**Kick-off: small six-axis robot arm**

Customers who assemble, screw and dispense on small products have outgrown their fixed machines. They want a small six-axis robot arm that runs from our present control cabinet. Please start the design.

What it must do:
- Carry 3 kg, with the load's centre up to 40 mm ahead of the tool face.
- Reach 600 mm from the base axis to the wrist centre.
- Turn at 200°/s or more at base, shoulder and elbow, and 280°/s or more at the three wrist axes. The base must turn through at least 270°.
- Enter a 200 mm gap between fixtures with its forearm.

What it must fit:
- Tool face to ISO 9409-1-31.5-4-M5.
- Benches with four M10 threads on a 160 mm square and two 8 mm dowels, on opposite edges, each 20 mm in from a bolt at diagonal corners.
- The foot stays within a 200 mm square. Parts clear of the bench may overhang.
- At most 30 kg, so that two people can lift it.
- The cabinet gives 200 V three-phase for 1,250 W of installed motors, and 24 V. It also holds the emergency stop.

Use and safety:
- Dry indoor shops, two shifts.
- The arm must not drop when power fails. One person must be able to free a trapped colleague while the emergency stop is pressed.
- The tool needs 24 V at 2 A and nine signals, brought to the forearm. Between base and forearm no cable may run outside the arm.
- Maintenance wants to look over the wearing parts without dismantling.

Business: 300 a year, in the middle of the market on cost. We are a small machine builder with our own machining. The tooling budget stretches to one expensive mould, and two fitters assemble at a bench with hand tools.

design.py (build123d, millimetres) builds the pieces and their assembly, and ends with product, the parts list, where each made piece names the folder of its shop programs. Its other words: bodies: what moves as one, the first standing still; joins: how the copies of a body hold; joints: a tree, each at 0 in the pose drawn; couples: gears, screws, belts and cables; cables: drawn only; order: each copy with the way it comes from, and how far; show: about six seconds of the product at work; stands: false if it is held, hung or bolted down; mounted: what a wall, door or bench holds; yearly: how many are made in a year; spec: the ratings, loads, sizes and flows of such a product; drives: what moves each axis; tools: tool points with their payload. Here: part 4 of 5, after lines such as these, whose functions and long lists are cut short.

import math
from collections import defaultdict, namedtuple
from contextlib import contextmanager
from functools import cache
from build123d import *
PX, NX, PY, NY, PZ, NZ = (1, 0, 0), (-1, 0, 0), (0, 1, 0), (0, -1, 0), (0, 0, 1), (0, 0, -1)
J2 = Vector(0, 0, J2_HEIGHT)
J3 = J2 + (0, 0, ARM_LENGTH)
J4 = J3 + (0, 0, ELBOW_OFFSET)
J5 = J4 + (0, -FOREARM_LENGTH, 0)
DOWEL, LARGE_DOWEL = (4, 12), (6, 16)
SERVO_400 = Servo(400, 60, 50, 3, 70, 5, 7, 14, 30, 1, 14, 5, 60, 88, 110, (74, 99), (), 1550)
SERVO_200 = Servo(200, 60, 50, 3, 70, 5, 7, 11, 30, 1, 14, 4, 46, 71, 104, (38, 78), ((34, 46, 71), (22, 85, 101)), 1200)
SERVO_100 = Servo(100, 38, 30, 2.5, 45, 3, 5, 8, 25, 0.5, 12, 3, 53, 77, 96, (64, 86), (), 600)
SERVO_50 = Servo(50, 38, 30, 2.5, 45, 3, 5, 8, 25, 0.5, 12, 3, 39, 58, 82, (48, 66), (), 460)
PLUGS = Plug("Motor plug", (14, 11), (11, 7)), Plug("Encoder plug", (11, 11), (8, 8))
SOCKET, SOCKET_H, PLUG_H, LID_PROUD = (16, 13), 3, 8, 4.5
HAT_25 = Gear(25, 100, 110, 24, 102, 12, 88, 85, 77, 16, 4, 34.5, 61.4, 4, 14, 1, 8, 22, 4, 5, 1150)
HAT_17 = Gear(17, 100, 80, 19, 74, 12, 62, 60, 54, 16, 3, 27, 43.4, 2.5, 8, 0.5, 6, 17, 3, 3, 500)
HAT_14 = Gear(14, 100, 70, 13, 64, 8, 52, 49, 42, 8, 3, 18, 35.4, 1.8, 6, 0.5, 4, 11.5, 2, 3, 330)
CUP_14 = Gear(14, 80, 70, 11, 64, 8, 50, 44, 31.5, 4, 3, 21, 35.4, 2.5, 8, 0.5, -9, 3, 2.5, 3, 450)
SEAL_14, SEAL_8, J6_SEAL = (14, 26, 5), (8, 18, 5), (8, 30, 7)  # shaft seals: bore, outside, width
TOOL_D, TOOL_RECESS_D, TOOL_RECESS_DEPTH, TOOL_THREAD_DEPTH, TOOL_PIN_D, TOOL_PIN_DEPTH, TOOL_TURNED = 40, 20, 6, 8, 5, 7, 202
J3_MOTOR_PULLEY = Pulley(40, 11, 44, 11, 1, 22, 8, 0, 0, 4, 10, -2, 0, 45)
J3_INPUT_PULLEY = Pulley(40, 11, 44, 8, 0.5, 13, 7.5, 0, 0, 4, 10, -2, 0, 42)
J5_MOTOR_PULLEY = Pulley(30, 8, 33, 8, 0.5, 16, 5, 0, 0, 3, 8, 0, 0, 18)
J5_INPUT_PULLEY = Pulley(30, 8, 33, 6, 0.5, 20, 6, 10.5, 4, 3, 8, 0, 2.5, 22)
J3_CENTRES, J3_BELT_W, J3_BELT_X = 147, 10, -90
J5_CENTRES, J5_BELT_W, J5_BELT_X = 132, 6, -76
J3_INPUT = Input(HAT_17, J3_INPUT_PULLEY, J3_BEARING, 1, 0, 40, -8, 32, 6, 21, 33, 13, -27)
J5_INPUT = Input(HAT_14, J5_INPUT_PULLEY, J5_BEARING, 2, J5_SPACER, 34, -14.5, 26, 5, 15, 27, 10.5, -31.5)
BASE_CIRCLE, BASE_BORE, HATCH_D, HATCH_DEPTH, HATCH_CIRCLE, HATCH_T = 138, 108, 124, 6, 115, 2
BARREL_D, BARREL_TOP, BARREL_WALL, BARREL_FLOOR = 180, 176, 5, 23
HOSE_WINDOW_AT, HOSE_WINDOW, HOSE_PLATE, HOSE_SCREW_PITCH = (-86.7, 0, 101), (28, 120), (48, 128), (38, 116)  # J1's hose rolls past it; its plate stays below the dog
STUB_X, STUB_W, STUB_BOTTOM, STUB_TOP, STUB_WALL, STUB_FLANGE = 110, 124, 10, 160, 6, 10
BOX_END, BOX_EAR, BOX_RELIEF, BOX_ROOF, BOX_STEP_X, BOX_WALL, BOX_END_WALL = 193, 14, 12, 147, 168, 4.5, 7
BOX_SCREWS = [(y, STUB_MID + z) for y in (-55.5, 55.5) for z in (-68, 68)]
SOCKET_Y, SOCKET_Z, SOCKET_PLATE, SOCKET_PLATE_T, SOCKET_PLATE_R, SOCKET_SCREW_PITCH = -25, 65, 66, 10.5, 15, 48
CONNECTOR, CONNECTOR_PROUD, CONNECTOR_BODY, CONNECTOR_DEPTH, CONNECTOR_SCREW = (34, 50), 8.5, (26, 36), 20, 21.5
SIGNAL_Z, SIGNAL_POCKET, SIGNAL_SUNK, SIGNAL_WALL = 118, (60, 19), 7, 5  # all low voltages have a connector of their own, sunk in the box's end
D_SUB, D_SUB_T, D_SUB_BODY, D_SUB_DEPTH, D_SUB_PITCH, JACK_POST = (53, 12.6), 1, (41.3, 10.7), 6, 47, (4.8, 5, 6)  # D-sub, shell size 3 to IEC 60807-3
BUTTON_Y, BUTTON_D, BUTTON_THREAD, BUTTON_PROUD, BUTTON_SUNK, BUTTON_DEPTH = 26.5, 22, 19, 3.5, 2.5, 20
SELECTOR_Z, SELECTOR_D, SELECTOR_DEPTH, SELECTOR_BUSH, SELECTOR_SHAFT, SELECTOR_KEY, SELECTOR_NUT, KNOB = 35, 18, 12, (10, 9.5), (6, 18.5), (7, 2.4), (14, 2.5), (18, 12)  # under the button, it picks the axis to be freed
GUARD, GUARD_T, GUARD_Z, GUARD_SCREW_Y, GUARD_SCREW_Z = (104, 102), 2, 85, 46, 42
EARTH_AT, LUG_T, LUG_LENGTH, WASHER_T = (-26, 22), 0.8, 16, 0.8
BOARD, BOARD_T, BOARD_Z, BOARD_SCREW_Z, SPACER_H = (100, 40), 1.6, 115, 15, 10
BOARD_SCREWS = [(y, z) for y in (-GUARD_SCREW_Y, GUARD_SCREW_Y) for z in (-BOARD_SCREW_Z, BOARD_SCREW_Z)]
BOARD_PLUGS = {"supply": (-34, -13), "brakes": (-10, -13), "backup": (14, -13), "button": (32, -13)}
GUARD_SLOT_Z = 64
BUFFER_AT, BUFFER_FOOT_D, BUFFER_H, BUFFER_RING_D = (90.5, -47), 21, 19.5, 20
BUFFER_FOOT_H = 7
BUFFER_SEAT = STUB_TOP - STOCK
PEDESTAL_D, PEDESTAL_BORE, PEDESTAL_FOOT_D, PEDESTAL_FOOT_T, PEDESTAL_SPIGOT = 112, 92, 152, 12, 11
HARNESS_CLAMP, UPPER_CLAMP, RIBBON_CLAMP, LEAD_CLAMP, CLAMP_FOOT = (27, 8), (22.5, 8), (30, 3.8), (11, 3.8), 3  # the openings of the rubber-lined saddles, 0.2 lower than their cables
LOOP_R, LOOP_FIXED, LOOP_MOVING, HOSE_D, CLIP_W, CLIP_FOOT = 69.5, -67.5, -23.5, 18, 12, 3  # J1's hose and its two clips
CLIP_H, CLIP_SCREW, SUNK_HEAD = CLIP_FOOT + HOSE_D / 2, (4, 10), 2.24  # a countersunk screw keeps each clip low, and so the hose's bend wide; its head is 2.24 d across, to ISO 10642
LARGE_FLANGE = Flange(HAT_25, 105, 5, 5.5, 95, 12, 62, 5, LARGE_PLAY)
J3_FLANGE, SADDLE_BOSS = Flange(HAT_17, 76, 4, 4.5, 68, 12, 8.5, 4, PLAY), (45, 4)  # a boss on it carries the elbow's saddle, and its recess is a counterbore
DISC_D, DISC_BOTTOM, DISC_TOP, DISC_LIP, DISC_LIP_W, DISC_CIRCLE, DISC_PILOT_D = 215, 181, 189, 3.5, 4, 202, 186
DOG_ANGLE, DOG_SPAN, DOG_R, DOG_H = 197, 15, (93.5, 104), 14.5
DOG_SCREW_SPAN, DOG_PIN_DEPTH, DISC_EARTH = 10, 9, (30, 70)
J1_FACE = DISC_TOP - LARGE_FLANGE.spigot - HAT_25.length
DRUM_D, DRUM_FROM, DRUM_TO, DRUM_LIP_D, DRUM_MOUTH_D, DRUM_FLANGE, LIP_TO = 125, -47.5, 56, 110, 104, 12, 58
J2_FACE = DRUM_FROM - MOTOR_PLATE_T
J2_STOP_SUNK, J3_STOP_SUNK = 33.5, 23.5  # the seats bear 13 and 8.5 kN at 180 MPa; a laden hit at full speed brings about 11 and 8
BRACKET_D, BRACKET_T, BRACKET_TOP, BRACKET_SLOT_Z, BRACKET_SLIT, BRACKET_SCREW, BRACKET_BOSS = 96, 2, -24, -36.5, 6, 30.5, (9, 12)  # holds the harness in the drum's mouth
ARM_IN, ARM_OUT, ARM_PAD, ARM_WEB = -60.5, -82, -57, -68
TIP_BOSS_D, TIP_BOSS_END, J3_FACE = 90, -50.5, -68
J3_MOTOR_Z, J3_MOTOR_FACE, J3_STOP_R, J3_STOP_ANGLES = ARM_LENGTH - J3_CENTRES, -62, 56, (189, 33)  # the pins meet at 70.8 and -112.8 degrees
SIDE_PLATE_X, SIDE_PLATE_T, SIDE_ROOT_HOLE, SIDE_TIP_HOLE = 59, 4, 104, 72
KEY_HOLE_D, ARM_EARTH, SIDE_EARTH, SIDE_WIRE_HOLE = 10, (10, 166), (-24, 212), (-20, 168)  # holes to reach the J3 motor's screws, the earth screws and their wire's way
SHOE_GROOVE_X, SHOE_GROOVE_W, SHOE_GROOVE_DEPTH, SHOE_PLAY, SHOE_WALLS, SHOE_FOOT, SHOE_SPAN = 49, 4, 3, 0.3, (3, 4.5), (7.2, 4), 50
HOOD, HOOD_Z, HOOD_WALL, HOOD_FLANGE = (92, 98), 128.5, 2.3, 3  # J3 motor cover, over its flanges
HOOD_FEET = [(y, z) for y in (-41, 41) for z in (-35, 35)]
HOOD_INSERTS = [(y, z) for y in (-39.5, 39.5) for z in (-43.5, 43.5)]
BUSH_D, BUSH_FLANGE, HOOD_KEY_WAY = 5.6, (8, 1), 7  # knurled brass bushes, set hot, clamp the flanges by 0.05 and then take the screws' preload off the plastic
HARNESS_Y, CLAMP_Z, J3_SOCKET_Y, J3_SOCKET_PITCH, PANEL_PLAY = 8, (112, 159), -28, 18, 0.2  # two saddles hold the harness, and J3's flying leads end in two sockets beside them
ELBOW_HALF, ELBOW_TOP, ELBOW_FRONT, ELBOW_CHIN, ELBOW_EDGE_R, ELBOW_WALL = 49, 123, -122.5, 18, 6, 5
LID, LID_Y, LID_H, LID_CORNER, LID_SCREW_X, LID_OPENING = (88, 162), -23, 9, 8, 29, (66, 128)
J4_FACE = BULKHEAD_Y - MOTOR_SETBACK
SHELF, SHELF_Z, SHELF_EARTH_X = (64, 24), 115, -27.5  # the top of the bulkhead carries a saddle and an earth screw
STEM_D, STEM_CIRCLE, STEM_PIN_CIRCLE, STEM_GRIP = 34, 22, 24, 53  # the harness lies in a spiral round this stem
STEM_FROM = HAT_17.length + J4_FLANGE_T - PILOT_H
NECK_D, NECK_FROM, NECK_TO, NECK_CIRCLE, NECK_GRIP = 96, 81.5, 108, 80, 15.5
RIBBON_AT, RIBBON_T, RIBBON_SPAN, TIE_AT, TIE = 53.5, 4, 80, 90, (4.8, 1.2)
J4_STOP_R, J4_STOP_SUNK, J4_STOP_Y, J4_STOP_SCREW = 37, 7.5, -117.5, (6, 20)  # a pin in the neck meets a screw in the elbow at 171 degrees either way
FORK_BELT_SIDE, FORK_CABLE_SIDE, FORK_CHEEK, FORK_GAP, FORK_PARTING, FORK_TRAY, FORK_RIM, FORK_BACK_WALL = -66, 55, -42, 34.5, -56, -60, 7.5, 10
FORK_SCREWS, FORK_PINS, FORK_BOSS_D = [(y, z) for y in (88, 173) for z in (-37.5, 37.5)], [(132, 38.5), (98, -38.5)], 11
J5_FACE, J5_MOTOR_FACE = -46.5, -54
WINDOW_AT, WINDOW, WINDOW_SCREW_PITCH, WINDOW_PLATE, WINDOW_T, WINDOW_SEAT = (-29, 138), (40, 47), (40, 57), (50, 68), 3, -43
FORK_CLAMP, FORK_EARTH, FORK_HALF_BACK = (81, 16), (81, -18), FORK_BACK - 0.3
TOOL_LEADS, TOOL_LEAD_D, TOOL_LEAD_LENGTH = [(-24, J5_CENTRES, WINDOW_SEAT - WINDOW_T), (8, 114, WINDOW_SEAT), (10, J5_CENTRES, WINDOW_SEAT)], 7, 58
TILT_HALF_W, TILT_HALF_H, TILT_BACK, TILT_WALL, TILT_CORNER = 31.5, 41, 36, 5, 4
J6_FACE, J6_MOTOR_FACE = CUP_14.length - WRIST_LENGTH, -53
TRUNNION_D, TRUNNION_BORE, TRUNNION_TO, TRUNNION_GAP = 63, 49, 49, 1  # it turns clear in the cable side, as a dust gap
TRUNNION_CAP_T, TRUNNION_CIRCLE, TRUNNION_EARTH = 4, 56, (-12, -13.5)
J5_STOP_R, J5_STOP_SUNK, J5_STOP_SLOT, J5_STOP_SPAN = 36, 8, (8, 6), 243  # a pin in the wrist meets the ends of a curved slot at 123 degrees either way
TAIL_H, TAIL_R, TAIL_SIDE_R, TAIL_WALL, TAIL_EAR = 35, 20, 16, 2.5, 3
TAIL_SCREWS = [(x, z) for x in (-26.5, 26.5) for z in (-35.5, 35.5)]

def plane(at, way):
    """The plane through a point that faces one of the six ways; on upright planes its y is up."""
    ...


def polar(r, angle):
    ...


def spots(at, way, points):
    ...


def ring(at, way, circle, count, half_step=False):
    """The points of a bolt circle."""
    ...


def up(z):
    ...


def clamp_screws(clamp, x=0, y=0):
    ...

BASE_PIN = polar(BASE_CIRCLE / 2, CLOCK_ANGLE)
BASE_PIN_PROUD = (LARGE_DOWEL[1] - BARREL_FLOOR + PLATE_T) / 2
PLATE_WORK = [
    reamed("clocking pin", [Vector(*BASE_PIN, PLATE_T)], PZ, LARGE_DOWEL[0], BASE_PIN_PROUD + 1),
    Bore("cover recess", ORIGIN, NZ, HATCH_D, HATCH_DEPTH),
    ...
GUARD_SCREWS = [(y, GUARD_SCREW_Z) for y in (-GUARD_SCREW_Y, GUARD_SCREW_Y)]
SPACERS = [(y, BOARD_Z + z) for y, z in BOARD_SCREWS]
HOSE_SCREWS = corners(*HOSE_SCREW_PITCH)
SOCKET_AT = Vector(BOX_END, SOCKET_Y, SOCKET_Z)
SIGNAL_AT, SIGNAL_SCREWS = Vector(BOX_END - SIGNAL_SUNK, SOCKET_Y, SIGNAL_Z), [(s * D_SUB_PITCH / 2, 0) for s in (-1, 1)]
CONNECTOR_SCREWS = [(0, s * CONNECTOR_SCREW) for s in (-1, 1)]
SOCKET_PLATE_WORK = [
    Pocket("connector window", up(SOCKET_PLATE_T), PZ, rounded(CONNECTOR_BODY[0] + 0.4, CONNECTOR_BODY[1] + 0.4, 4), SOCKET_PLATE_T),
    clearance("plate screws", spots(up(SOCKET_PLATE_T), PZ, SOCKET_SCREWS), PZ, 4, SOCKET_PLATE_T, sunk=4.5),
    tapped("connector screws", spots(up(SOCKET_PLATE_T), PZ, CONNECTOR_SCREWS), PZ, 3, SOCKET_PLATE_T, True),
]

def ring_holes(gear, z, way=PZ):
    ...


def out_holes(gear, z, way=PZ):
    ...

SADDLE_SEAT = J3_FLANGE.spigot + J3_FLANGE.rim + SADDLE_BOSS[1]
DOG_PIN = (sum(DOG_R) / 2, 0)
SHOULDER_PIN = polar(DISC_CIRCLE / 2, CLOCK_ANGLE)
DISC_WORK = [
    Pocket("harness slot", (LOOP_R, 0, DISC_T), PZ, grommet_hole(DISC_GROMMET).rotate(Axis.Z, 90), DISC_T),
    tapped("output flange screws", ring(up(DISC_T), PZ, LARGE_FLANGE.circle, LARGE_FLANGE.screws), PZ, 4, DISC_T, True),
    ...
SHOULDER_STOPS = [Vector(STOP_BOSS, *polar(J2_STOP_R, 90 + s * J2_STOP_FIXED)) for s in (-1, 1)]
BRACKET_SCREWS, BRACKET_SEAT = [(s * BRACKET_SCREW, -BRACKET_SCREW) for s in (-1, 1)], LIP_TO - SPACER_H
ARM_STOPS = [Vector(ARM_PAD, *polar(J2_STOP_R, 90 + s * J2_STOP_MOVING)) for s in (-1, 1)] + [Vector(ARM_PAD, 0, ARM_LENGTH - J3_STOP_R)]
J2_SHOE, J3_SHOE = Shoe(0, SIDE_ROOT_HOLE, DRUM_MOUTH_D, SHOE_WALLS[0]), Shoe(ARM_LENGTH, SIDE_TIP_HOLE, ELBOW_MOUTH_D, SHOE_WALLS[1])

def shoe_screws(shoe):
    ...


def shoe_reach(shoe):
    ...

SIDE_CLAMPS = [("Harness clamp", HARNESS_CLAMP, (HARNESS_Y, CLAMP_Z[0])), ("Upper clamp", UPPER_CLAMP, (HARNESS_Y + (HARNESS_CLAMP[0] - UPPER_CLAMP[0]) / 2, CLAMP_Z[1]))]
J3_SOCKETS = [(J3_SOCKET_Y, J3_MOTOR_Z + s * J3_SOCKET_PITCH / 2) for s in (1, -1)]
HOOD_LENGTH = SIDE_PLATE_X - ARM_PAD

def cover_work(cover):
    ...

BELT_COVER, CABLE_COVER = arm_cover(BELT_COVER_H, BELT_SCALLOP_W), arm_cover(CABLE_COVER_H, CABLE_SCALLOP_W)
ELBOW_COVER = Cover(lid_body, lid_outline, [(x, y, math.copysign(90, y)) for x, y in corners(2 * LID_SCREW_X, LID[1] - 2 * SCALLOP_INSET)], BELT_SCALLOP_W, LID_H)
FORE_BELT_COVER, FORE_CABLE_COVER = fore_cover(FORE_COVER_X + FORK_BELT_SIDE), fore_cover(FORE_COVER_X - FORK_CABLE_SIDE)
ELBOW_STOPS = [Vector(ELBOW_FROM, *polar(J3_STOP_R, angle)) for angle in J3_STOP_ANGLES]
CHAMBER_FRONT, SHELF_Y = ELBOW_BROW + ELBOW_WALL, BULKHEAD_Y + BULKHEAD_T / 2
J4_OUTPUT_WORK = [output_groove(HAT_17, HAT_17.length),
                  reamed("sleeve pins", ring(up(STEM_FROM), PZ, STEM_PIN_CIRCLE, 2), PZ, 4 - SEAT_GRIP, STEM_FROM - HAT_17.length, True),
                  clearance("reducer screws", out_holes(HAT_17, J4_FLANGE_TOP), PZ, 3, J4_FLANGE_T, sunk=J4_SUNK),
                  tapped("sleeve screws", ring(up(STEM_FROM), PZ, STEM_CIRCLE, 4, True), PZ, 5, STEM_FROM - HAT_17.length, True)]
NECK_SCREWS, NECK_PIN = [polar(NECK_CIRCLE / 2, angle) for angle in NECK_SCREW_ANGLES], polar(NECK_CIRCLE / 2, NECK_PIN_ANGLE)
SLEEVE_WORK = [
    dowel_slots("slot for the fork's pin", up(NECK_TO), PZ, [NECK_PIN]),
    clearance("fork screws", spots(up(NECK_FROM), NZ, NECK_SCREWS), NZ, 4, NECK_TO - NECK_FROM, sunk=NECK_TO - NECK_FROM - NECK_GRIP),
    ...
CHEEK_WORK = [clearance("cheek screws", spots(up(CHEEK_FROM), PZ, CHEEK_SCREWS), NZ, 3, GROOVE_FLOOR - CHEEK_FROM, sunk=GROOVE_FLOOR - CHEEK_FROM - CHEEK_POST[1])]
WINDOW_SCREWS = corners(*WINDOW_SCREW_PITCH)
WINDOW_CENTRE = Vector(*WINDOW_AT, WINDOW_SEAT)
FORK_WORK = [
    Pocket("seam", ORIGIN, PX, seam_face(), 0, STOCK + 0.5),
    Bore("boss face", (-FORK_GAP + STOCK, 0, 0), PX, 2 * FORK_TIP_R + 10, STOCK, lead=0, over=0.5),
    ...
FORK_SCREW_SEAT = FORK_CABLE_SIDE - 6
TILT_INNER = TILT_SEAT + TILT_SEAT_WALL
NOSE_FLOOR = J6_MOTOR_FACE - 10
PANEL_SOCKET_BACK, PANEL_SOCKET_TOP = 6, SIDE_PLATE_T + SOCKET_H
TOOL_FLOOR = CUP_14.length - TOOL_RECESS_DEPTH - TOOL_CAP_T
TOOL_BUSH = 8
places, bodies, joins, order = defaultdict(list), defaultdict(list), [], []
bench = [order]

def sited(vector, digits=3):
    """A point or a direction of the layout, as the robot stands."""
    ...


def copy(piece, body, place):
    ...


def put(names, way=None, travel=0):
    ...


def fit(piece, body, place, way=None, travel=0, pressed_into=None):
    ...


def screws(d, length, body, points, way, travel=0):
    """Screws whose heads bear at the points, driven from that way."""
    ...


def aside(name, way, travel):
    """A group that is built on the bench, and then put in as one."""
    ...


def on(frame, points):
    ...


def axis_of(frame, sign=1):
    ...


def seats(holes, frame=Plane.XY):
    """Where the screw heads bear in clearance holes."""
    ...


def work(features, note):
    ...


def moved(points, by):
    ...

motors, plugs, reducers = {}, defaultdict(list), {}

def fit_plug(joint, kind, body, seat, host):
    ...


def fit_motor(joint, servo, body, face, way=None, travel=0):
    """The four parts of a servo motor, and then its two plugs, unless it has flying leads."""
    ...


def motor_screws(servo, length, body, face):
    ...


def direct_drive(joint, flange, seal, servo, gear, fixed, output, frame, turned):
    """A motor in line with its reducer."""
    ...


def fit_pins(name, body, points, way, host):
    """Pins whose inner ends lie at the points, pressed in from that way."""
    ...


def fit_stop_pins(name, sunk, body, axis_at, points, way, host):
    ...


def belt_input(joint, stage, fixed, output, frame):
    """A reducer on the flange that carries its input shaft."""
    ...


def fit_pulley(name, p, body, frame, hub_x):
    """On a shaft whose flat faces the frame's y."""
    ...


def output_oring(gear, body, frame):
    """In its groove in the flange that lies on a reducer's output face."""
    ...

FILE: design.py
def fit_earth(body, frame, length):
    fit("Lock washer", body, frame, axis_of(frame), 15)
    fit("Earth lug", body, frame.offset(WASHER_T), axis_of(frame), 15)
    screws(4, length, body, [frame.offset(WASHER_T + LUG_T).origin], axis_of(frame))


def flange_screws(f, body, frame, length):
    screws(f.gear.screw, length, body, on(frame, ring(up(f.spigot + f.rim), PZ, f.circle, f.screws)), axis_of(frame))
    screws(4, 5, body, on(frame, [up(f.spigot + f.rim - f.recess)]), axis_of(frame))


def output_screws(f, body, frame):
    screws(f.gear.screw, 16, body, on(frame, out_holes(f.gear, f.spigot + f.rim)), axis_of(frame))


def cover_screws(body, points, way, travel):
    put([copy("Cover screw", body, plane(p, way)) for p in points], way, travel)


def fit_cover(piece, cover, body, frame):
    fit(piece, body, frame, axis_of(frame), 70)
    cover_screws(body, seats(cover_work(cover)[0], frame), axis_of(frame), cover.height + 10)


def fit_clamp(name, opening, body, frame, length):
    fit(name, body, frame, axis_of(frame), 20)
    screws(3, length, body, on(frame.offset(CLAMP_FOOT), clamp_screws(opening)), axis_of(frame))


def fit_hose_clip(body, angle, z, way):
    seat = Plane((*polar(LOOP_R, angle), z), x_dir=(*polar(1, angle), 0), z_dir=way)
    fit("Hose clip", body, seat, way, 30)
    fit("Clip screw", body, seat.offset(CLIP_FOOT), way, 30)


J1_FRAME, J2_FRAME, J3_FRAME = plane(up(J1_FACE), PZ), plane(J2 + (J2_FACE, 0, 0), NX), plane(J3 + (J3_FACE, 0, 0), PX)
J4_FRAME, J5_FRAME, J6_FRAME = plane(J4 + (0, J4_FACE, 0), NY), plane(J5 + (J5_FACE, 0, 0), PX), plane(J5 + (0, J6_FACE, 0), NY)

# ---- J1 and the shoulder, on the pedestal
fit("Pedestal", "base", Pos(up(BARREL_FLOOR)))
fit_hose_clip("base", LOOP_FIXED, BARREL_FLOOR + PEDESTAL_FOOT_T, PZ)
with aside("J1 drive", PZ, 150):
    direct_drive("J1", "J1 motor flange", SEAL_14, SERVO_400, HAT_25, "base", "shoulder", J1_FRAME, -90)
screws(4, 50, "base", on(J1_FRAME, ring_holes(HAT_25, HAT_25.ring_h)), PZ)
J1_OUTPUT = J1_FRAME.offset(HAT_25.length)
DISC_LUG = Plane((*DISC_EARTH, DISC_TOP), x_dir=(DISC_EARTH[1], -DISC_EARTH[0], 0), z_dir=PZ)
with aside("turntable", PZ, 60):
    turntable = fit("Turntable disc", "shoulder", Pos(up(DISC_BOTTOM)))
    fit_pins("Dowel", "shoulder", [(*SHOULDER_PIN, DISC_TOP - DOWEL[1] / 2)], PZ, turntable)
    fit("Large output flange", "shoulder", J1_OUTPUT, PZ, 20)
    flange_screws(LARGE_FLANGE, "shoulder", J1_OUTPUT, 12)
    output_oring(HAT_25, "shoulder", J1_OUTPUT)
    with aside("dog", NZ, 20):
        dog = fit("Stop dog", "shoulder", Pos(up(DISC_BOTTOM - DOG_H)) * Rot(0, 0, DOG_ANGLE))
        fit_pins("Large dowel", "shoulder", [(*polar(DOG_PIN[0], DOG_ANGLE), DISC_BOTTOM - DOG_PIN_DEPTH)], PZ, dog)
    screws(4, 12, "shoulder", moved(seats(work(DISC_WORK, "dog screws")), up(DISC_BOTTOM)), PZ)
    fit("Disc grommet", "shoulder", Pos(LOOP_R, 0, DISC_TOP) * Rot(0, 0, 90), PZ, 20, turntable)
    fit_hose_clip("shoulder", LOOP_MOVING, DISC_BOTTOM, NZ)
    fit_earth("shoulder", DISC_LUG, 8)
output_screws(LARGE_FLANGE, "shoulder", J1_OUTPUT)
# The harness is one piece, and is threaded from the base up as the robot grows; its plugs pass every opening one at a time.
# It is begun now, with all still open: its hose is snapped into the two clips, J1 is plugged, and its upper end goes through the disc's slot and the shoulder's mouth
shoulder = fit("Shoulder", "shoulder", Pos(J2), PZ, 40)
screws(4, 12, "shoulder", moved(seats(work(DISC_WORK, "shoulder screws")), up(DISC_BOTTOM)), NZ)

# ---- Barrel, plate and connector box. The harness's lower end, still only crimped contacts, is fed out through stub and guard; it is wired with the box held 100 mm off
with aside("barrel", NZ, 190):
    barrel = fit("Base barrel", "base", Location())
    fit_pins("Large dowel", "base", [(*BASE_PIN, BARREL_FLOOR + BASE_PIN_PROUD)], NZ, barrel)
    post = fit("Buffer post", "base", Pos(*BUFFER_AT, BUFFER_SEAT), PZ, 40, barrel)
    fit("Buffer ring", "base", Pos(*BUFFER_AT, BUFFER_SEAT + BUFFER_FOOT_H), PZ, 20, post)
    fit("Hose window", "base", plane(HOSE_WINDOW_AT, NX), NX, 20)
    cover_screws("base", spots(plane(HOSE_WINDOW_AT, NX).offset(WINDOW_T).origin, NX, HOSE_SCREWS), NX, 12)
fit("Base plate", "base", Location(), NZ, 30)
screws(6, 25, "base", seats(work(PLATE_WORK, "barrel screws")), NZ)
fit("Bottom cover", "base", plane(up(HATCH_DEPTH), NZ), NZ, 15)
screws(3, 8, "base", ring(up(HATCH_DEPTH - HATCH_T), NZ, HATCH_CIRCLE, 4), NZ)
GUARD_FACE = Vector(STUB_X + GUARD_T, 0, 0)
guard = fit("Cable guard", "base", plane((STUB_X, 0, GUARD_Z), PX), PX, 20)
screws(4, 10, "base", spots(GUARD_FACE, PX, GUARD_SCREWS), PX)
EARTH = plane((STUB_X, *EARTH_AT), PX)
fit_earth("base", EARTH, 10)
put([copy("Spacer", "base", plane(p, PX)) for p in spots(GUARD_FACE, PX, SPACERS)], PX, 15)
fit("Guard grommet", "base", plane(GUARD_FACE + (0, SOCKET_Y, GUARD_SLOT_Z), PX).location * Rot(0, 0, 90), PX, 20, guard)
BOARD_FRAME = plane(GUARD_FACE + (SPACER_H, 0, BOARD_Z), PX)
fit("Brake board", "base", BOARD_FRAME, PX, 20)
screws(3, 6, "base", spots(BOARD_FRAME.offset(BOARD_T).origin, PX, BOARD_SCREWS), PX)
CONNECTOR_FRAME = plane(SOCKET_AT + (SOCKET_PLATE_T, 0, 0), PX)
with aside("connector box", PX, 60):
    fit("Connector box", "base", Location())
    fit("Connector plate", "base", plane(SOCKET_AT, PX), PX, 20)
    screws(4, 12, "base", seats(work(SOCKET_PLATE_WORK, "plate screws"), plane(SOCKET_AT, PX)), PX)
    fit("Connector", "base", CONNECTOR_FRAME, PX, 35)
    screws(3, 14, "base", spots(CONNECTOR_FRAME.offset(CONNECTOR_PROUD - 3.5).origin, PX, CONNECTOR_SCREWS), PX)
    fit("Signal connector", "base", plane(SIGNAL_AT, PX), PX, 20)
    put([copy("Jack post", "base", plane(p, PX)) for p in spots(SIGNAL_AT + (D_SUB_T, 0, 0), PX, SIGNAL_SCREWS)], PX, 15)
    fit("Brake release button", "base", plane((BOX_END, BUTTON_Y, SOCKET_Z), PX), PX, 35)
    selector = fit("Axis selector", "base", plane((BOX_END - BOX_END_WALL, BUTTON_Y, SELECTOR_Z), PX), NX, 90)
    fit("Selector nut", "base", plane((BOX_END, BUTTON_Y, SELECTOR_Z), PX), PX, 20)
    fit("Selector knob", "base", plane((BOX_END + SELECTOR_NUT[1] + 0.5, BUTTON_Y, SELECTOR_Z), PX), PX, 15, selector)
screws(4, 22, "base", spots((STUB_X + BOX_EAR, 0, 0), PX, BOX_SCREWS), PX)

# ---- J2 and the lower arm
fit_stop_pins("Stop pin", J2_STOP_SUNK, "shoulder", J2, SHOULDER_STOPS, NX, shoulder)
put([copy("Spacer", "shoulder", plane(p, PX)) for p in spots(J2 + (BRACKET_SEAT, 0, 0), PX, BRACKET_SCREWS)], PX, 20)
with aside("J2 drive", NX, 130):
    direct_drive("J2", "Motor plate", SEAL_14, SERVO_400, HAT_25, "shoulder", "lower arm", J2_FRAME, -90)
screws(4, 50, "shoulder", on(J2_FRAME, ring_holes(HAT_25, HAT_25.ring_h)), NX)
BRACKET_FACE = plane(J2 + (LIP_TO + BRACKET_T, 0, 0), PX)
with aside("harness bracket", PX, 20):
    bracket = fit("Harness bracket", "shoulder", BRACKET_FACE.offset(-BRACKET_T))
    fit("Mouth grommet", "shoulder", plane(BRACKET_FACE.origin + up(BRACKET_SLOT_Z), PX), PX, 20, bracket)
screws(3, 8, "shoulder", on(BRACKET_FACE, BRACKET_SCREWS), PX)
with aside("lower arm", NX, 70):
    arm = fit("Lower arm", "lower arm", Pos(J2))
    fit_stop_pins("Stop pin", J2_STOP_SUNK, "lower arm", J2, ARM_STOPS[:2], PX, arm)
    fit_stop_pins("J3 stop pin", J3_STOP_SUNK, "lower arm", J2, ARM_STOPS[2:], PX, arm)
J2_OUTPUT = J2_FRAME.offset(HAT_25.length)
with aside("J2 output", NX, 20):
    fit("Large output flange", "lower arm", J2_OUTPUT)
    output_oring(HAT_25, "lower arm", J2_OUTPUT)
output_screws(LARGE_FLANGE, "lower arm", J2_OUTPUT)
flange_screws(LARGE_FLANGE, "lower arm", J2_OUTPUT, 12)

# ---- J3 and the elbow
with aside("J3 gear", PX, 60):
    belt_input("J3", J3_INPUT, "lower arm", "elbow", J3_FRAME)
screws(3, 30, "lower arm", on(J3_FRAME, ring_holes(HAT_17, HAT_17.ring_h)), PX)
with aside("elbow", PX, 40):
    fit_stop_pins("J3 stop pin", J3_STOP_SUNK, "elbow", J3, ELBOW_STOPS, NX, fit("Elbow", "elbow", Pos(J3)))
J3_OUTPUT = J3_FRAME.offset(HAT_17.length)
with aside("J3 output", PX, 110):
    fit("J3 output flange", "elbow", J3_OUTPUT)
    output_oring(HAT_17, "elbow", J3_OUTPUT)
output_screws(J3_FLANGE, "elbow", J3_OUTPUT)
flange_screws(J3_FLANGE, "elbow", J3_OUTPUT, 10)
J3_MOTOR = Plane(plane(J2 + (J3_MOTOR_FACE, 0, J3_MOTOR_Z), NX).location * Rot(0, 0, -90))
fit("J3 nut plate", "lower arm", J3_MOTOR.offset(J3_MOTOR_FACE - ARM_WEB), NX, 30)
fit_motor("J3", SERVO_200, "lower arm", J3_MOTOR, PX, 45)
motor_screws(SERVO_200, 18, "lower arm", J3_MOTOR)
J3_PULLEYS = [fit_pulley("J3 motor pulley", J3_MOTOR_PULLEY, "J3 rotor", J3_MOTOR, J3_BELT_X), fit_pulley("J3 input pulley", J3_INPUT_PULLEY, "J3 input", J3_FRAME, J3_BELT_X)]
# Each endless belt goes on with its motor's pulley, and is tensioned by sliding the motor; it is listed as wound
order.append({"put": [copy("J3 belt", "lower arm", Plane(J3 + (J3_BELT_X, 0, 0), x_dir=NZ, z_dir=NX))], "in_place": "wound"})

# ---- The harness side. The harness comes out through the side plate's lower hole, and goes into the elbow through the upper one
HOOD_FRAME = plane(J2 + (ARM_PAD, 0, HOOD_Z), PX)
SIDE_FRAME = plane(J2 + (SIDE_PLATE_X, 0, 0), PX)
SIDE_FACE = SIDE_FRAME.offset(SIDE_PLATE_T)
ARM_LUG, SIDE_LUG = Plane(J2 + (ARM_PAD, *ARM_EARTH), x_dir=NY, z_dir=PX), Plane(SIDE_FACE.from_local_coords(SIDE_EARTH), x_dir=NZ, z_dir=PX)
fit_earth("lower arm", ARM_LUG, 6)
with aside("J3 motor cover", PX, 130):
    hood = fit("J3 motor cover", "lower arm", HOOD_FRAME)
    for name, points, h, way in (("Compression sleeve", HOOD_FEET, HOOD_FLANGE, PX), ("Insert", HOOD_INSERTS, HOOD_LENGTH - HOOD_FLANGE, NX)):
        for y, z in points:  # each comes in from the side, between the flanges
            bush = copy(name, "lower arm", plane(HOOD_FRAME.from_local_coords((y, z, h)), way))
            bench[-1].append({"put": [bush], "path": [sited(Vector(way) * 8), sited((0, math.copysign(20, y), 0))]})
            joins.append([bush, hood, "press"])
screws(4, 12, "lower arm", on(HOOD_FRAME.offset(HOOD_FLANGE + BUSH_FLANGE[1]), HOOD_FEET), PX)
WIRE_HOLE = plane(SIDE_FACE.from_local_coords(SIDE_WIRE_HOLE), PX)
SOCKET_FRAMES = [Plane(SIDE_FRAME.from_local_coords(at), x_dir=across, z_dir=PX) for at, across in zip(J3_SOCKETS, (NY, PY))]  # the latches face away from each other
with aside("side plate", PX, 20):
    side_plate = fit("Side plate", "lower arm", SIDE_FRAME)
    fit("Wire grommet", "lower arm", WIRE_HOLE, PX, 20, side_plate)
    panel_sockets = [fit(name, "lower arm", frame, NX, 15) for name, frame in zip(("Motor socket", "Encoder socket"), SOCKET_FRAMES)]
    joins.extend([socket, side_plate, "snap"] for socket in panel_sockets)
screws(4, 8, "lower arm", spots(SIDE_FACE.origin + up(HOOD_Z), PX, HOOD_INSERTS), PX)
for name, shoe in (("J2 slide shoe", J2_SHOE), ("J3 slide shoe", J3_SHOE)):
    for outward in (PY, NY):  # each goes in through the hole, and then outward into its groove
        frame = Plane(SIDE_FACE.origin + up(shoe.z), x_dir=outward, z_dir=PX)
        order.append({"put": [copy(name, "lower arm", frame)], "path": [sited(Vector(outward) * (shoe.hole / 2 - shoe_reach(shoe) - 1.5)), sited(Vector(PX) * 20)]})
        screws(3, 8, "lower arm", on(frame.offset(SHOE_FOOT[1]), shoe_screws(shoe)), PX)
fit_earth("lower arm", SIDE_LUG, 6)
for kind, frame, socket in zip(PLUGS, SOCKET_FRAMES, panel_sockets):
    fit_plug("J3", kind, "lower arm", frame.offset(PANEL_SOCKET_TOP), socket)
for name, opening, at in SIDE_CLAMPS:
    fit_clamp(name, opening, "lower arm", plane(SIDE_FACE.from_local_coords(at), PX), 6)
ELBOW_SADDLE = J3_OUTPUT.offset(SADDLE_SEAT)
fit_clamp("Upper clamp", UPPER_CLAMP, "elbow", ELBOW_SADDLE, 8)

# ---- J4 and the fork
with aside("J4 drive", NY, 200):
    direct_drive("J4", "J4 input flange", SEAL_8, SERVO_100, HAT_17, "elbow", "forearm", J4_FRAME, 0)
screws(3, 35, "elbow", on(J4_FRAME, ring_holes(HAT_17, HAT_17.ring_h)), NY)
with aside("J4 output", NY, 70):
    fit_pins("Dowel", "forearm", on(J4_FRAME, ring(up(STEM_FROM - 6), PZ, STEM_PIN_CIRCLE, 2)), NY, fit("J4 output flange", "forearm", J4_FRAME))
    output_oring(HAT_17, "forearm", J4_FRAME.offset(HAT_17.length))
screws(3, 14, "forearm", seats(work(J4_OUTPUT_WORK, "reducer screws"), J4_FRAME), NY)
# The harness, led out through the elbow's front, is threaded through cheek and sleeve and tied to the stem. Turning the fork winds the spiral; then the stop screw is set
with aside("fork", NY, 70):
    fork = fit("Fork", "forearm", Pos(J5))
    fit_pins("Dowel", "forearm", on(J4_FRAME, spots(up(NECK_TO + 5.5), PZ, [NECK_PIN])), PY, fork)
    fit_pins("Dowel", "forearm", spots(J5 + (-6, 0, 0), PX, FORK_PINS), PX, fork)
    with aside("sleeve", PY, 20):
        sleeve = fit("J4 sleeve", "forearm", J4_FRAME)
        fit_pins("Large dowel", "forearm", on(J4_FRAME, [(0, -J4_STOP_R, NECK_FROM + J4_STOP_SUNK)]), PY, sleeve)
        joins.append([copy("Cable tie", "forearm", J4_FRAME.offset(TIE_AT)), sleeve, "tie"])
        bench[-1].append({"put": [joins[-1][0]], "in_place": "tied"})
    screws(4, 25, "forearm", seats(work(SLEEVE_WORK, "fork screws"), J4_FRAME), PY)
    fit("J4 cable cheek", "forearm", J4_FRAME, PY, 70)
    screws(3, 10, "forearm", seats(CHEEK_WORK[0], J4_FRAME), PY, 70)
screws(5, 60, "forearm", seats(work(SLEEVE_WORK, "seats of the stem screws"), J4_FRAME), NY, 190)
fit("J4 stop screw", "elbow", Pos(J3 + (0, J4_STOP_Y, ELBOW_TOP - 0.5)), PZ, 25)
SHELF_FRAME, ELBOW_LUG = plane(J3 + (0, SHELF_Y, SHELF_Z), PZ), Plane(J3 + (SHELF_EARTH_X, SHELF_Y, SHELF_Z), x_dir=PY, z_dir=PZ)
fit_clamp("Ribbon clamp", RIBBON_CLAMP, "elbow", SHELF_FRAME, 8)
fit_earth("elbow", ELBOW_LUG, 6)

# ---- The wrist, with J5's gear and all of J6
with aside("wrist", PX, 90):
    belt_input("J5", J5_INPUT, "forearm", "wrist", J5_FRAME)
    housing = fit("Tilt housing", "wrist", Pos(J5), PX, 20)
    screws(3, 10, "wrist", ring(J5 + (TILT_INNER, 0, 0), PX, HAT_14.out_circle, HAT_14.out_screws, True), PX)
    fit_pins("Large dowel", "wrist", [J5 + (TILT_HALF_W - J5_STOP_SUNK, 0, J5_STOP_R)], PX, housing)
    fit("J6 shaft seal", "wrist", J6_FRAME.offset(J6_FACE - NOSE_FLOOR - J6_SEAL[2]), NY, 25, housing)
    J6_MOTOR = Plane(plane(J5 + (0, J6_MOTOR_FACE, 0), NY).location * Rot(0, 0, -90))
    fit_motor("J6", SERVO_50, "wrist", J6_MOTOR, PY, 120)
    motor_screws(SERVO_50, 14, "wrist", J6_MOTOR)
    TOOL_FRAME = J6_FRAME.location * Rot(0, 0, TOOL_TURNED)
    reducers["J6"] = put([copy("Tool flange", "flange", TOOL_FRAME), copy("J6 crossed rollers", "wrist", J6_FRAME), copy("J6 circular spline", "wrist", J6_FRAME),
                          copy("J6 wave generator", "J6 rotor", J6_FRAME.location * Rot(0, 0, -90))], NY, 30)
    screws(3, 16, "wrist", on(J6_FRAME, ring_holes(CUP_14, CUP_14.ring_h)), NY)
    screws(3, 8, "J6 rotor", on(J6_FRAME, [up(CUP_14.shaft_end + CUP_14.web)]), NY, 30)
    fit("Sealing cap", "flange", J6_FRAME.offset(TOOL_FLOOR), NY, 15, reducers["J6"][0])
    fit("J6 motor cover", "wrist", plane(J5 + (0, TILT_BACK, 0), PY), PY, 20)
    screws(3, 10, "wrist", spots(J5 + (0, TILT_BACK + TAIL_EAR, 0), PY, TAIL_SCREWS), PY)
screws(3, 20, "forearm", moved(work(FORK_WORK, "J5 reducer screws").points, J5), NX)
J5_MOTOR = Plane(plane(J5 + (J5_MOTOR_FACE, J5_CENTRES, 0), NX).location * Rot(0, 0, -90))
fit("J5 nut plate", "forearm", J5_MOTOR.offset(J5_MOTOR_FACE - FORK_TRAY), NX, 20)
fit_motor("J5", SERVO_100, "forearm", J5_MOTOR, PX, 100)
motor_screws(SERVO_100, 14, "forearm", J5_MOTOR)
J5_PULLEYS = [fit_pulley("J5 motor pulley", J5_MOTOR_PULLEY, "J5 rotor", J5_MOTOR, J5_BELT_X), fit_pulley("J5 input pulley", J5_INPUT_PULLEY, "J5 input", J5_FRAME, J5_BELT_X)]
order.append({"put": [copy("J5 belt", "forearm", Plane(J5 + (J5_BELT_X, 0, 0), x_dir=PY, z_dir=NX))], "in_place": "wound"})
fit("Fork half", "forearm", Pos(J5), PX, 70)
screws(5, 60, "forearm", spots(J5 + (FORK_SCREW_SEAT, 0, 0), PX, FORK_SCREWS), PX)
with aside("window", NZ, 20):
    fit("Window plate", "forearm", Pos(J5 + WINDOW_CENTRE - up(WINDOW_T)))
    fit("Tool lead", "forearm", Pos(J5 + TOOL_LEADS[0]), NZ, 15)
    fit("Lock nut", "forearm", Pos(J5 + TOOL_LEADS[0] + up(WINDOW_T)), PZ, 10)
cover_screws("forearm", spots(J5 + WINDOW_CENTRE - up(WINDOW_T), NZ, WINDOW_SCREWS), NZ, 10)
for at in TOOL_LEADS[1:]:
    fit("Tool lead", "forearm", Pos(J5 + at), NZ, 15)
CAP_FACE = plane(J5 + (TRUNNION_TO + TRUNNION_CAP_T, 0, 0), PX)
WRIST_LUG, FORK_LUG = Plane(CAP_FACE.offset(-TRUNNION_CAP_T).from_local_coords(TRUNNION_EARTH), x_dir=PY, z_dir=NX), plane(J5 + (FORK_CABLE_SIDE, *FORK_EARTH), PX)
with aside("trunnion cap", PX, 20):
    fit("Lead grommet", "wrist", CAP_FACE, PX, 20, fit("Trunnion cap", "wrist", CAP_FACE.offset(-TRUNNION_CAP_T)))
    fit_earth("wrist", WRIST_LUG, 6)
screws(3, 10, "wrist", ring(CAP_FACE.origin, PX, TRUNNION_CIRCLE, 2), PX)
fit_earth("forearm", FORK_LUG, 6)
fit_clamp("Lead clamp", LEAD_CLAMP, "forearm", Plane(J5 + (FORK_CABLE_SIDE, *FORK_CLAMP), x_dir=PZ, z_dir=PX), 8)

# ---- The covers
fit_cover("Arm cable cover", CABLE_COVER, "lower arm", SIDE_FACE)
fit_cover("Arm belt cover", BELT_COVER, "lower arm", plane(J2 + (ARM_OUT, 0, 0), NX))
fit_cover("Elbow cover", ELBOW_COVER, "elbow", plane(J3 + (0, LID_Y, ELBOW_TOP), PZ))
fit_cover("Forearm belt cover", FORE_BELT_COVER, "forearm", Plane(J5 + (FORK_BELT_SIDE, 0, 0), x_dir=PY, z_dir=NX))
fit_cover("Forearm cable cover", FORE_CABLE_COVER, "forearm", plane(J5 + (FORK_CABLE_SIDE, 0, 0), PX))

# ================================================================ The harness
# Its sixteen cables lie in two rows, in a round bunch, or woven side by side into a ribbon. A station is (body, point, direction, the way across the bundle, lay).
CABLES = {"J1 power": 5, "J1 encoder": 4, "J3 power": 4, "J3 encoder": 4, "J4 power": 4, "J4 encoder": 4, "earth": 2.4, "J5 power": 4, "J5 encoder": 4, "J6 power": 4, "J6 encoder": 4,
          "tool 3": 3.5, "tool 2": 3.5, "tool 1": 3.5, "J2 encoder": 4, "J2 power": 5}
COLOURS = {"power": "orange rubber", "encoder": "green rubber", "tool": "grey rubber", "earth": "#9bc21e rubber"}
LAY_PITCH, LAY_ROW, RIBBON_WIDTHS = 4.5, 2.1, list(CABLES.values())[6:14]
BUNCH = [(6.8, 162), (6.8, 126), (2.9, 135), (6.8, 90), (2.9, 45), (6.8, 54), (6.8, 18)]
SNUG = [(6.5, 162), (6.5, -162), (6.5, 126), (6.5, -126), (2.9, 135), (2.7, -144), (6.5, 90), (6.5, -90), (2.9, 46), (2.8, -58), (6.7, 56), (6.7, -57), (6.5, 23), (6, -19)]
SERVICE_R, SERVICE_Y = 17.2, 30
LOOP_RUN, LOOP_LOW, LOOP_HIGH = 75, BARREL_FLOOR + PEDESTAL_FOOT_T + CLIP_H, DISC_BOTTOM - CLIP_H
NECK_RUN, SIDE_RUN, RIBBON_Z = DISC_TOP + 20, SIDE_FACE.origin.X + HARNESS_CLAMP[1] / 2, ELBOW_TOP - ELBOW_WALL - 3.5
SPIRAL_R, SPIRAL_FROM, SPIRAL_STEPS, RIBBON_TURN_R = (41.5, STEM_D / 2 + 2.5), 180, 16, 26


def rows(k):
    return (k // 2 - 3.5) * LAY_PITCH, (-1) ** k * LAY_ROW


def upper_rows(k):
    """Beyond J3's two cables."""
    return rows(k)[0] - LAY_PITCH / 2, rows(k)[1]


def bunch(k):
    r, angle = BUNCH[k // 2 - 1]
    return polar(r, (-1) ** k * angle)


def snug(k):
    """The same bunch, which J1's hose closes to 17 across."""
    return polar(*SNUG[k - 2])


def ribbon(k):
    return sum(RIBBON_WIDTHS[:k - 6]) + (RIBBON_WIDTHS[k - 6] - sum(RIBBON_WIDTHS)) / 2, 0


def trio(k):
    """J6's two cables, with the earth wire in the groove between them."""
    return {"J6 power": (2, 0), "J6 encoder": (-2, 0), "earth": (0, -2.5)}[list(CABLES)[k]]


def laid(name, stations):
    """The way (body, point, direction) of one cable, or of a place (across, aside) in the bundle."""
    for body, point, way, side, lay in stations:
        way = Vector(way).normalized()
        side = (Vector(side) - way * way.dot(Vector(side))).normalized()
        across, aside = lay(list(CABLES).index(name)) if name in CABLES else name
        yield body, Vector(point) + side * across + way.cross(side) * aside, way


def cable(d, finish, *points):
    return {"d": d, "finish": finish, "through": [[body, sited(point, 1), sited(Vector(way).normalized(), 2)] for body, point, way in points]}


def lead(name, *points):
    return cable(CABLES[name], next(colour for word, colour in COLOURS.items() if word in name), *points)


# A service loop lets the box come 100 mm off the barrel, for wiring and to change the cell
CONNECTOR_BACK = CONNECTOR_FRAME.offset(-CONNECTOR_DEPTH).origin
SERVICE_LOOP = [("base", (CONNECTOR_BACK.X - n * SERVICE_R, y, GUARD_SLOT_Z), way, NZ, rows) for n, y, way in (
    (0, SOCKET_Y, NX), (1, SOCKET_Y + SERVICE_R, PY), (1, SERVICE_Y, PY), (2, SERVICE_Y + SERVICE_R, NX), (3, SERVICE_Y, NY), (3, SOCKET_Y + SERVICE_R, NY), (4, SOCKET_Y, NX))]
TO_BARREL = SERVICE_LOOP[2:] + [("base", (STUB_X - 3, SOCKET_Y, GUARD_SLOT_Z), NX, NZ, rows)]
SIGNAL_BACK = SIGNAL_AT - Vector(D_SUB_DEPTH, 0, 0)
FROM_SIGNAL = [("base", SIGNAL_BACK, NX, PY, rows), ("base", SIGNAL_BACK + (-19, 1, -20), (0, 0.25, -1), PY, rows)]


def from_box(name, stations):
    """The green and grey cables start at the signal connector, and the others at the power connector."""
    return laid(name, (FROM_SIGNAL if "encoder" in name or "tool" in name else SERVICE_LOOP[:2]) + stations)


def round_j1(body, angle, z, slope):
    """The hose runs clockwise at slope 0, straight up at 90, and back at 180."""
    def lean(slope):
        along, rise = polar(1, slope)
        return *polar(along, angle - 90), rise
    return body, (*polar(LOOP_R, angle), z), lean(slope), lean(slope - 90), snug


# At J1 the greased bunch is in a braided PA hose, with a wall of 0.5, between two clips. The spring of its U, of radius 61, holds one run down on the pedestal's foot and the other
# up under the disc. It rolls half as far as the shoulder turns: each run is 14 to 181 degrees long between the stops
LOOP_TURN, LOOP_U = LOOP_FIXED - LOOP_RUN, (LOOP_HIGH - LOOP_LOW) / 2
HOSE = [*[round_j1("base", angle, LOOP_LOW, 0) for angle in (LOOP_FIXED + 8, LOOP_FIXED - LOOP_RUN / 2, LOOP_TURN)],
        *[round_j1("base", LOOP_TURN - math.degrees(polar(LOOP_U, slope)[1] / LOOP_R), LOOP_LOW + LOOP_U - polar(LOOP_U, slope)[0], slope) for slope in (45, 90, 135)],
        *[round_j1("shoulder", LOOP_TURN + (LOOP_MOVING + 5 - LOOP_TURN) * k / 3, LOOP_HIGH, 180) for k in range(4)]]
TO_DISC = TO_BARREL + [("base", (69, -32, LOOP_LOW + 7), (-3, -1.6, -0.8), NZ, bunch), *HOSE, ("shoulder", (LOOP_R, 1, DISC_TOP - 2), (0, 0.2, 1), NY, snug)]
UP_NECK = [("shoulder", (LOOP_R - 23, 0, NECK_RUN), NX, NY, bunch), ("shoulder", (30, 0, NECK_RUN), NX, NY, bunch), ("shoulder", (2, 0, NECK_RUN + 28), PZ, NY, rows)]


def coil(bodies, centre, r, angles, heights, step, lay, side=None):
    """Turns about an axis along x. Their first half goes with one body, and their second with the other."""
    count = 2 * round((angles[1] - angles[0]) / step / 2)
    climb = (heights[1] - heights[0]) / math.radians(angles[1] - angles[0]) / r
    for k in (k for k in range(count + 1) if 2 * k != count):
        angle, x = (first + (last - first) * k / count for first, last in (angles, heights))
        yield bodies[2 * k > count], centre + (x, *polar(r, angle)), (climb, *polar(1, angle + 90)), side or (0, *polar(1, angle)), lay


# At J2 the bunch makes a coil under the cable cover, from the mouth's grommet to the lower saddle. Its 460 mm open and close between radii of 32 and 53, and so bend more than they twist
J2_COIL_R, J2_COIL_ANGLES, J2_COIL_X = 40, (-50, 380), (84, 106)
UP_ARM = [*[("shoulder", J2 + (x, 0, BRACKET_SLOT_Z), PX, NY, rows) for x in (30, BRACKET_FACE.origin.X + 2)],
          *coil(("shoulder", "lower arm"), J2, J2_COIL_R, J2_COIL_ANGLES, J2_COIL_X, 72, bunch, PX), ("lower arm", J2 + (102, 21, 56), (-0.45, -0.35, 1), (1, 1, 0), bunch),
          *[("lower arm", J2 + (SIDE_RUN, HARNESS_Y, CLAMP_Z[0] + z), PZ, PY, rows) for z in (-5, 5)]]
# At J3 it twists by 90 degrees either way from mid travel, over 270 mm: a bow from the upper saddle into the mouth, and half a turn in the drum to the saddle on the output flange
INTO_ELBOW = [*[("lower arm", J2 + (SIDE_RUN, HARNESS_Y, CLAMP_Z[1] + z), PZ, PY, rows) for z in (-5, 5)], ("lower arm", J3 + (91, 4, -20), PZ, PY, bunch),
              ("lower arm", J3 + (58, 0, 19), (-1, -0.2, 0), PY, bunch), ("elbow", J3 + (25, -24, -3), (-0.6, 0, -1), (1, 0, -0.6), bunch), ("elbow", J3 + (-1, -10, -27), (-1, 0.8, -0.1), (-0.3, -1, 0), bunch),
              *[("elbow", ELBOW_SADDLE.from_local_coords((0, z, UPPER_CLAMP[1] / 2)), PZ, NY, upper_rows) for z in (-5, 5)], ("elbow", J3 + (2, 5, 32), PX, NY, rows)]
OVER_MOTOR = [("elbow", J4 + (31, 15, 0), PZ, NY, rows), ("elbow", J4 + (17, 8, 39), (-3, -2, 2.4), (1, -2, 0), rows)]


def round_j4(body, r, angle, z, way):
    """A place beside the J4 stem; its direction is given outward, round and forward."""
    frame = Plane(J4_FRAME.location * Rot(0, 0, angle))
    return body, frame.from_local_coords((r, 0, z)), frame.x_dir * way[0] + frame.y_dir * way[1] + frame.z_dir * way[2]


# At J4 the ribbon lies like a clock spring between two cheeks, from the saddle on the shelf to the tie on the stem. It winds up or unwinds by half a turn
SPIRAL_SPAN, SPIRAL_FALL = 3 * 360 - SPIRAL_FROM - math.degrees(RIBBON_TURN_R / SPIRAL_R[1]), SPIRAL_R[0] - SPIRAL_R[1]
SPIRAL_Y = J4_FACE - RIBBON_AT
SPIRAL = [*[("elbow", SHELF_FRAME.from_local_coords((0, y, RIBBON_CLAMP[1] / 2)), NY, PX, ribbon) for y in (6, -6)],
          ("elbow", J3 + (0, SPIRAL_Y + RIBBON_TURN_R, RIBBON_Z), NY, PX, ribbon), ("elbow", J3 + (-RIBBON_TURN_R, SPIRAL_Y, RIBBON_Z), NX, NY, ribbon),
          ("elbow", J3 + (-SPIRAL_R[0], SPIRAL_Y, RIBBON_Z - 16), NZ, NY, ribbon),
          *[(*round_j4("elbow" if k < SPIRAL_STEPS / 2 else "forearm", SPIRAL_R[0] - SPIRAL_FALL * k / SPIRAL_STEPS, SPIRAL_FROM + SPIRAL_SPAN * k / SPIRAL_STEPS, RIBBON_AT,
                       (-0.05 * (0 < k < SPIRAL_STEPS), 1, 0)), NY, ribbon) for k in range(SPIRAL_STEPS + 1)]]


def into_fork(name):
    """Through the spiral, round onto the stem, and along it under the tie and through the neck's slot."""
    r, bend = SPIRAL_R[1], RIBBON_TURN_R - ribbon(list(CABLES).index(name))[0]
    yield from laid(name, SPIRAL)
    for turned, on_to in ((30, 0), (60, 0), (90, 0), (90, NECK_TO + FORK_BACK_WALL - RIBBON_AT - RIBBON_TURN_R - 4)):
        short, across = polar(bend, turned)
        yield round_j4("forearm", r, math.degrees((across - RIBBON_TURN_R) / r), RIBBON_AT + RIBBON_TURN_R - short + on_to, (0, *polar(1, turned)))


def into_plug(body, joint, which, way):
    """A cable's end on the face of a plug that it meets."""
    seat, way = plugs[joint][which], Vector(way).normalized()
    reach = PLUG_H / 2 if abs(way.dot(seat.z_dir)) > 0.9 else PLUGS[which].body[0] / 2
    return body, seat.offset(PLUG_H / 2).origin - way * reach, way


def to_arm(name):
    return from_box(name, TO_DISC + UP_NECK + UP_ARM)


def to_elbow(name):
    return *to_arm(name), *laid(name, INTO_ELBOW)


def to_fork(name):
    return *to_elbow(name), *laid(name, OVER_MOTOR), *into_fork(name)


def in_fork(*points):
    return [("forearm", J5 + point, way) for point, way in points]


def in_arm(*points):
    """Places measured from the J3 motor's axis."""
    return [("lower arm", J2 + up(J3_MOTOR_Z) + point, way) for point, way in points]


def under_saddle(z):
    return in_fork(*[((FORK_CABLE_SIDE + LEAD_CLAMP[1] / 2, FORK_CLAMP[0] + y, FORK_CLAMP[1] + z), NY) for y in (5, -5)])


# At J5 three cables make a coil of 400 mm under the cover, from the saddle on the fork to the grommet on the axis. It opens toward the rear
J5_COIL_R, J5_COIL_ANGLES, J5_COIL_X, J5_CURL_R = 26, (90, 630), (59, 71), 14.5
J5_CURL = (73.5, 18, J5_CURL_R - J5_COIL_R)
ROUND_J5 = [*coil(("forearm", "wrist"), J5, J5_COIL_R, J5_COIL_ANGLES, J5_COIL_X, 60, trio),
            *[("wrist", J5 + J5_CURL + (0, *polar(J5_CURL_R, angle)), (0, *polar(1, angle + 90)), (0, *polar(1, angle)), trio) for angle in (-90, 0, 90)],
            *[("wrist", J5 + (x, 0, 0), NX, NY, trio) for x in (CAP_FACE.origin.X + 2, TRUNNION_TO - 1)]]


def to_wrist(name, s):
    """Out of the hatch, under the saddle, and round the coil."""
    return *to_fork(name), *in_fork(((38, 163, 2.1 * s), (1, -0.2, 0)), ((68, 135, 8 + 2.1 * s), (0, -1, 0.3))), *under_saddle(1.2 + 2 * s), *laid(name, ROUND_J5)


def into_lead(k):
    return "forearm", J5 + TOOL_LEADS[k] + up(TOOL_BUSH), NZ


def at_lug(body, lug, leaving=False):
    return body, lug.from_local_coords((LUG_LENGTH, 0, WASHER_T + 2)), lug.x_dir * (1 if leaving else -1)


def to_board(plug):
    return [("base", BOARD_FRAME.from_local_coords((*BOARD_PLUGS[plug], z)), NX) for z in (12, BOARD_T)]


def board_lead(d, finish, plug, k):
    """It has a loop of its own, over the harness's."""
    x, z = 146 + 4 * k, BOARD_Z + BOARD_PLUGS[plug][1]
    return cable(d, finish, ("base", SIGNAL_BACK + (0, 10 + 4 * k, 3), NX), ("base", (x + 15, 4 + 4 * k, z + 3 * k + 15), (0.1, 1, -0.2)), ("base", (x + 26, 36, z + 4 * k + 5), (0, 1, -0.15)),
                 *[("base", (x + 13 * n, 36 + 13 * n, z + 4 * k + 4), way) for n, way in ((1, NX), (0, NY))], *to_board(plug))


J3_ARCH_X, FACE_Y, OUTLETS = 82, -SERVO_200.frame / 2 - 2.2, [J3_MOTOR_FACE + behind for behind in SERVO_200.sockets]


def into_socket(which):
    return "lower arm", SOCKET_FRAMES[which].offset(-PANEL_SOCKET_BACK).origin + (0, -2, 0), PX


def over_to_j3(which, z):
    """An arch from the lower saddle into the top of one of J3's plugs."""
    start, end = Vector(J3_ARCH_X, HARNESS_Y + rows(2)[0], z), Vector(J3_ARCH_X, *J3_SOCKETS[which]) - up(J3_MOTOR_Z)
    return *in_arm((start, PX), ((start + end) / 2 + ((end - start).length / 2, 0, 0), end - start), (end, NX)), into_plug("lower arm", "J3", which, NX)


harness = [
    cable(HOSE_D, "black plastic", *laid((0, 0), HOSE)),
    lead("J1 power", *from_box("J1 power", TO_BARREL), ("base", (72, -6, 73), (-1, 0.45, -0.3)), into_plug("base", "J1", 0, NX)),
    lead("J1 encoder", *from_box("J1 encoder", TO_BARREL), ("base", (80, -6, 64), (-1, 0.5, -1)), into_plug("base", "J1", 1, NX)),
    lead("J2 power", *from_box("J2 power", TO_DISC + UP_NECK), ("shoulder", J2 + (9, -33, -35), (0.4, -0.4, 1)), into_plug("shoulder", "J2", 0, PZ)),
    lead("J2 encoder", *from_box("J2 encoder", TO_DISC + UP_NECK), ("shoulder", J2 + (24, -32, -36), (1, -0.4, 0.7)), into_plug("shoulder", "J2", 1, PZ)),
    lead("J3 power", *to_arm("J3 power"), *over_to_j3(0, 12)),
    lead("J3 encoder", *to_arm("J3 encoder"), *over_to_j3(1, 7)),
    lead("J4 power", *to_elbow("J4 power"), ("elbow", J4 + (35, 26, -4), (0, 0.2, 1)), into_plug("elbow", "J4", 0, NX)),
    lead("J4 encoder", *to_elbow("J4 encoder"), ("elbow", J4 + (31, 42, -2), (0, 0.5, 1)), into_plug("elbow", "J4", 1, NX)),
    lead("J5 power", *to_fork("J5 power"), *in_fork(((12, 146, 22), NY), ((10, 121, 22), NY)), into_plug("forearm", "J5", 0, NZ)),
    lead("J5 encoder", *to_fork("J5 encoder"), *in_fork(((24, 146, 22), (0.3, -1, 0)), ((31, 121, 22), (0.15, -1, 0))), into_plug("forearm", "J5", 1, NZ)),
    lead("J6 power", *to_wrist("J6 power", 1), into_plug("wrist", "J6", 0, NX)),
    lead("J6 encoder", *to_wrist("J6 encoder", -1), ("wrist", into_plug("wrist", "J6", 1, NX)[1] + (0, -3.4, 0), NX)),
    lead("tool 1", *to_fork("tool 1"), *in_fork(((4, 159, -21), (-1, -0.9, -0.4)), ((-15, 141, -24), (-1, -1, -0.1))), into_lead(0)),
    lead("tool 2", *to_fork("tool 2"), *in_fork(((12, 146, -23), (-0.3, -1, 0))), into_lead(2)),
    lead("tool 3", *to_fork("tool 3"), *in_fork(((19, 148, -22.5), NY), ((13, 126, -22.5), (-0.45, -1, 0))), into_lead(1)),
    # J3's flying leads
    lead("J3 power", *in_arm(((OUTLETS[0] - 2, FACE_Y, 5.5), PZ), ((-10, FACE_Y, 21), PX), ((10, FACE_Y, 21), PX), ((37, FACE_Y, 16), (1, 0, -0.45))), into_socket(0)),
    lead("J3 encoder", *in_arm(((OUTLETS[1] - 2, FACE_Y, -5.5), (0.5, 0, -1)), ((27, FACE_Y, -14), PX), ((41, FACE_Y, -12), (1, 0.15, 0.3))), into_socket(1)),
    # The earth wire, from link to link; a branch is crimped on between the saddles for side plate and lower arm
    lead("earth", *laid((13, 6.2), SERVICE_LOOP[:2]), ("base", (160, 36, 38), (-0.3, 1, -0.1)), ("base", (126, 36, 32), (-0.5, -1, -0.3)), at_lug("base", EARTH)),
    lead("earth", *from_box("earth", TO_DISC), ("shoulder", (70, 26, DISC_TOP + 14), (-0.1, 1, 0)), at_lug("shoulder", DISC_LUG)),
    lead("earth", at_lug("shoulder", DISC_LUG, True), ("shoulder", (58, 30, NECK_RUN + 4), (-0.3, -1, 0.3)), ("shoulder", (34, 7, NECK_RUN + 10), (-1, -0.4, 0.1)),
         *laid("earth", UP_NECK[2:] + UP_ARM + INTO_ELBOW + OVER_MOTOR[:1]), ("elbow", J4 + (10, 19, 38), (-1, -0.1, 0.4)), at_lug("elbow", ELBOW_LUG)),
    lead("earth", *laid("earth", UP_ARM[-1:]), *in_arm(((72, -6, 22), (0.1, -0.7, 1)), ((70, -14, 45), (-0.2, -0.2, 1))), at_lug("lower arm", SIDE_LUG)),
    lead("earth", at_lug("lower arm", ARM_LUG, True), *in_arm(((-42, -17, 41), PX), ((30, -20, 43), PX)), *[("lower arm", WIRE_HOLE.offset(h).origin, PX) for h in (-SIDE_PLATE_T - 2, 2)],
         ("lower arm", WIRE_HOLE.from_local_coords((-1, 9, 11)), PZ), at_lug("lower arm", SIDE_LUG)),
    lead("earth", at_lug("elbow", ELBOW_LUG, True), ("elbow", J3 + (-20, SHELF_Y + 23.6, SHELF_Z + 2.5), PX), ("elbow", J3 + (-12.5, SHELF_Y + 16, SHELF_Z + 2), NY), *into_fork("earth"),
         *in_fork(((34, 170, 13), (1, -0.2, 0)), ((58, 140, -2), (0, -1, -0.7))), at_lug("forearm", FORK_LUG)),
    lead("earth", at_lug("forearm", FORK_LUG, True), *in_fork(((58, 110, -3), PZ)), *under_saddle(-4), *laid("earth", ROUND_J5),
         ("wrist", J5 + (33, 8, -2.5), (-0.4, 1, 0)), ("wrist", J5 + (38, 18, -8), (1, 0, -0.9)), at_lug("wrist", WRIST_LUG)),
    # In the box
    cable(5, "black rubber", *laid((-14, 8), SERVICE_LOOP[:1]), ("base", (160, SOCKET_Y - 14, (GUARD_SLOT_Z + 14 + SIGNAL_Z) / 2), PZ), ("base", SIGNAL_BACK + (0, -18, 0), PX)),
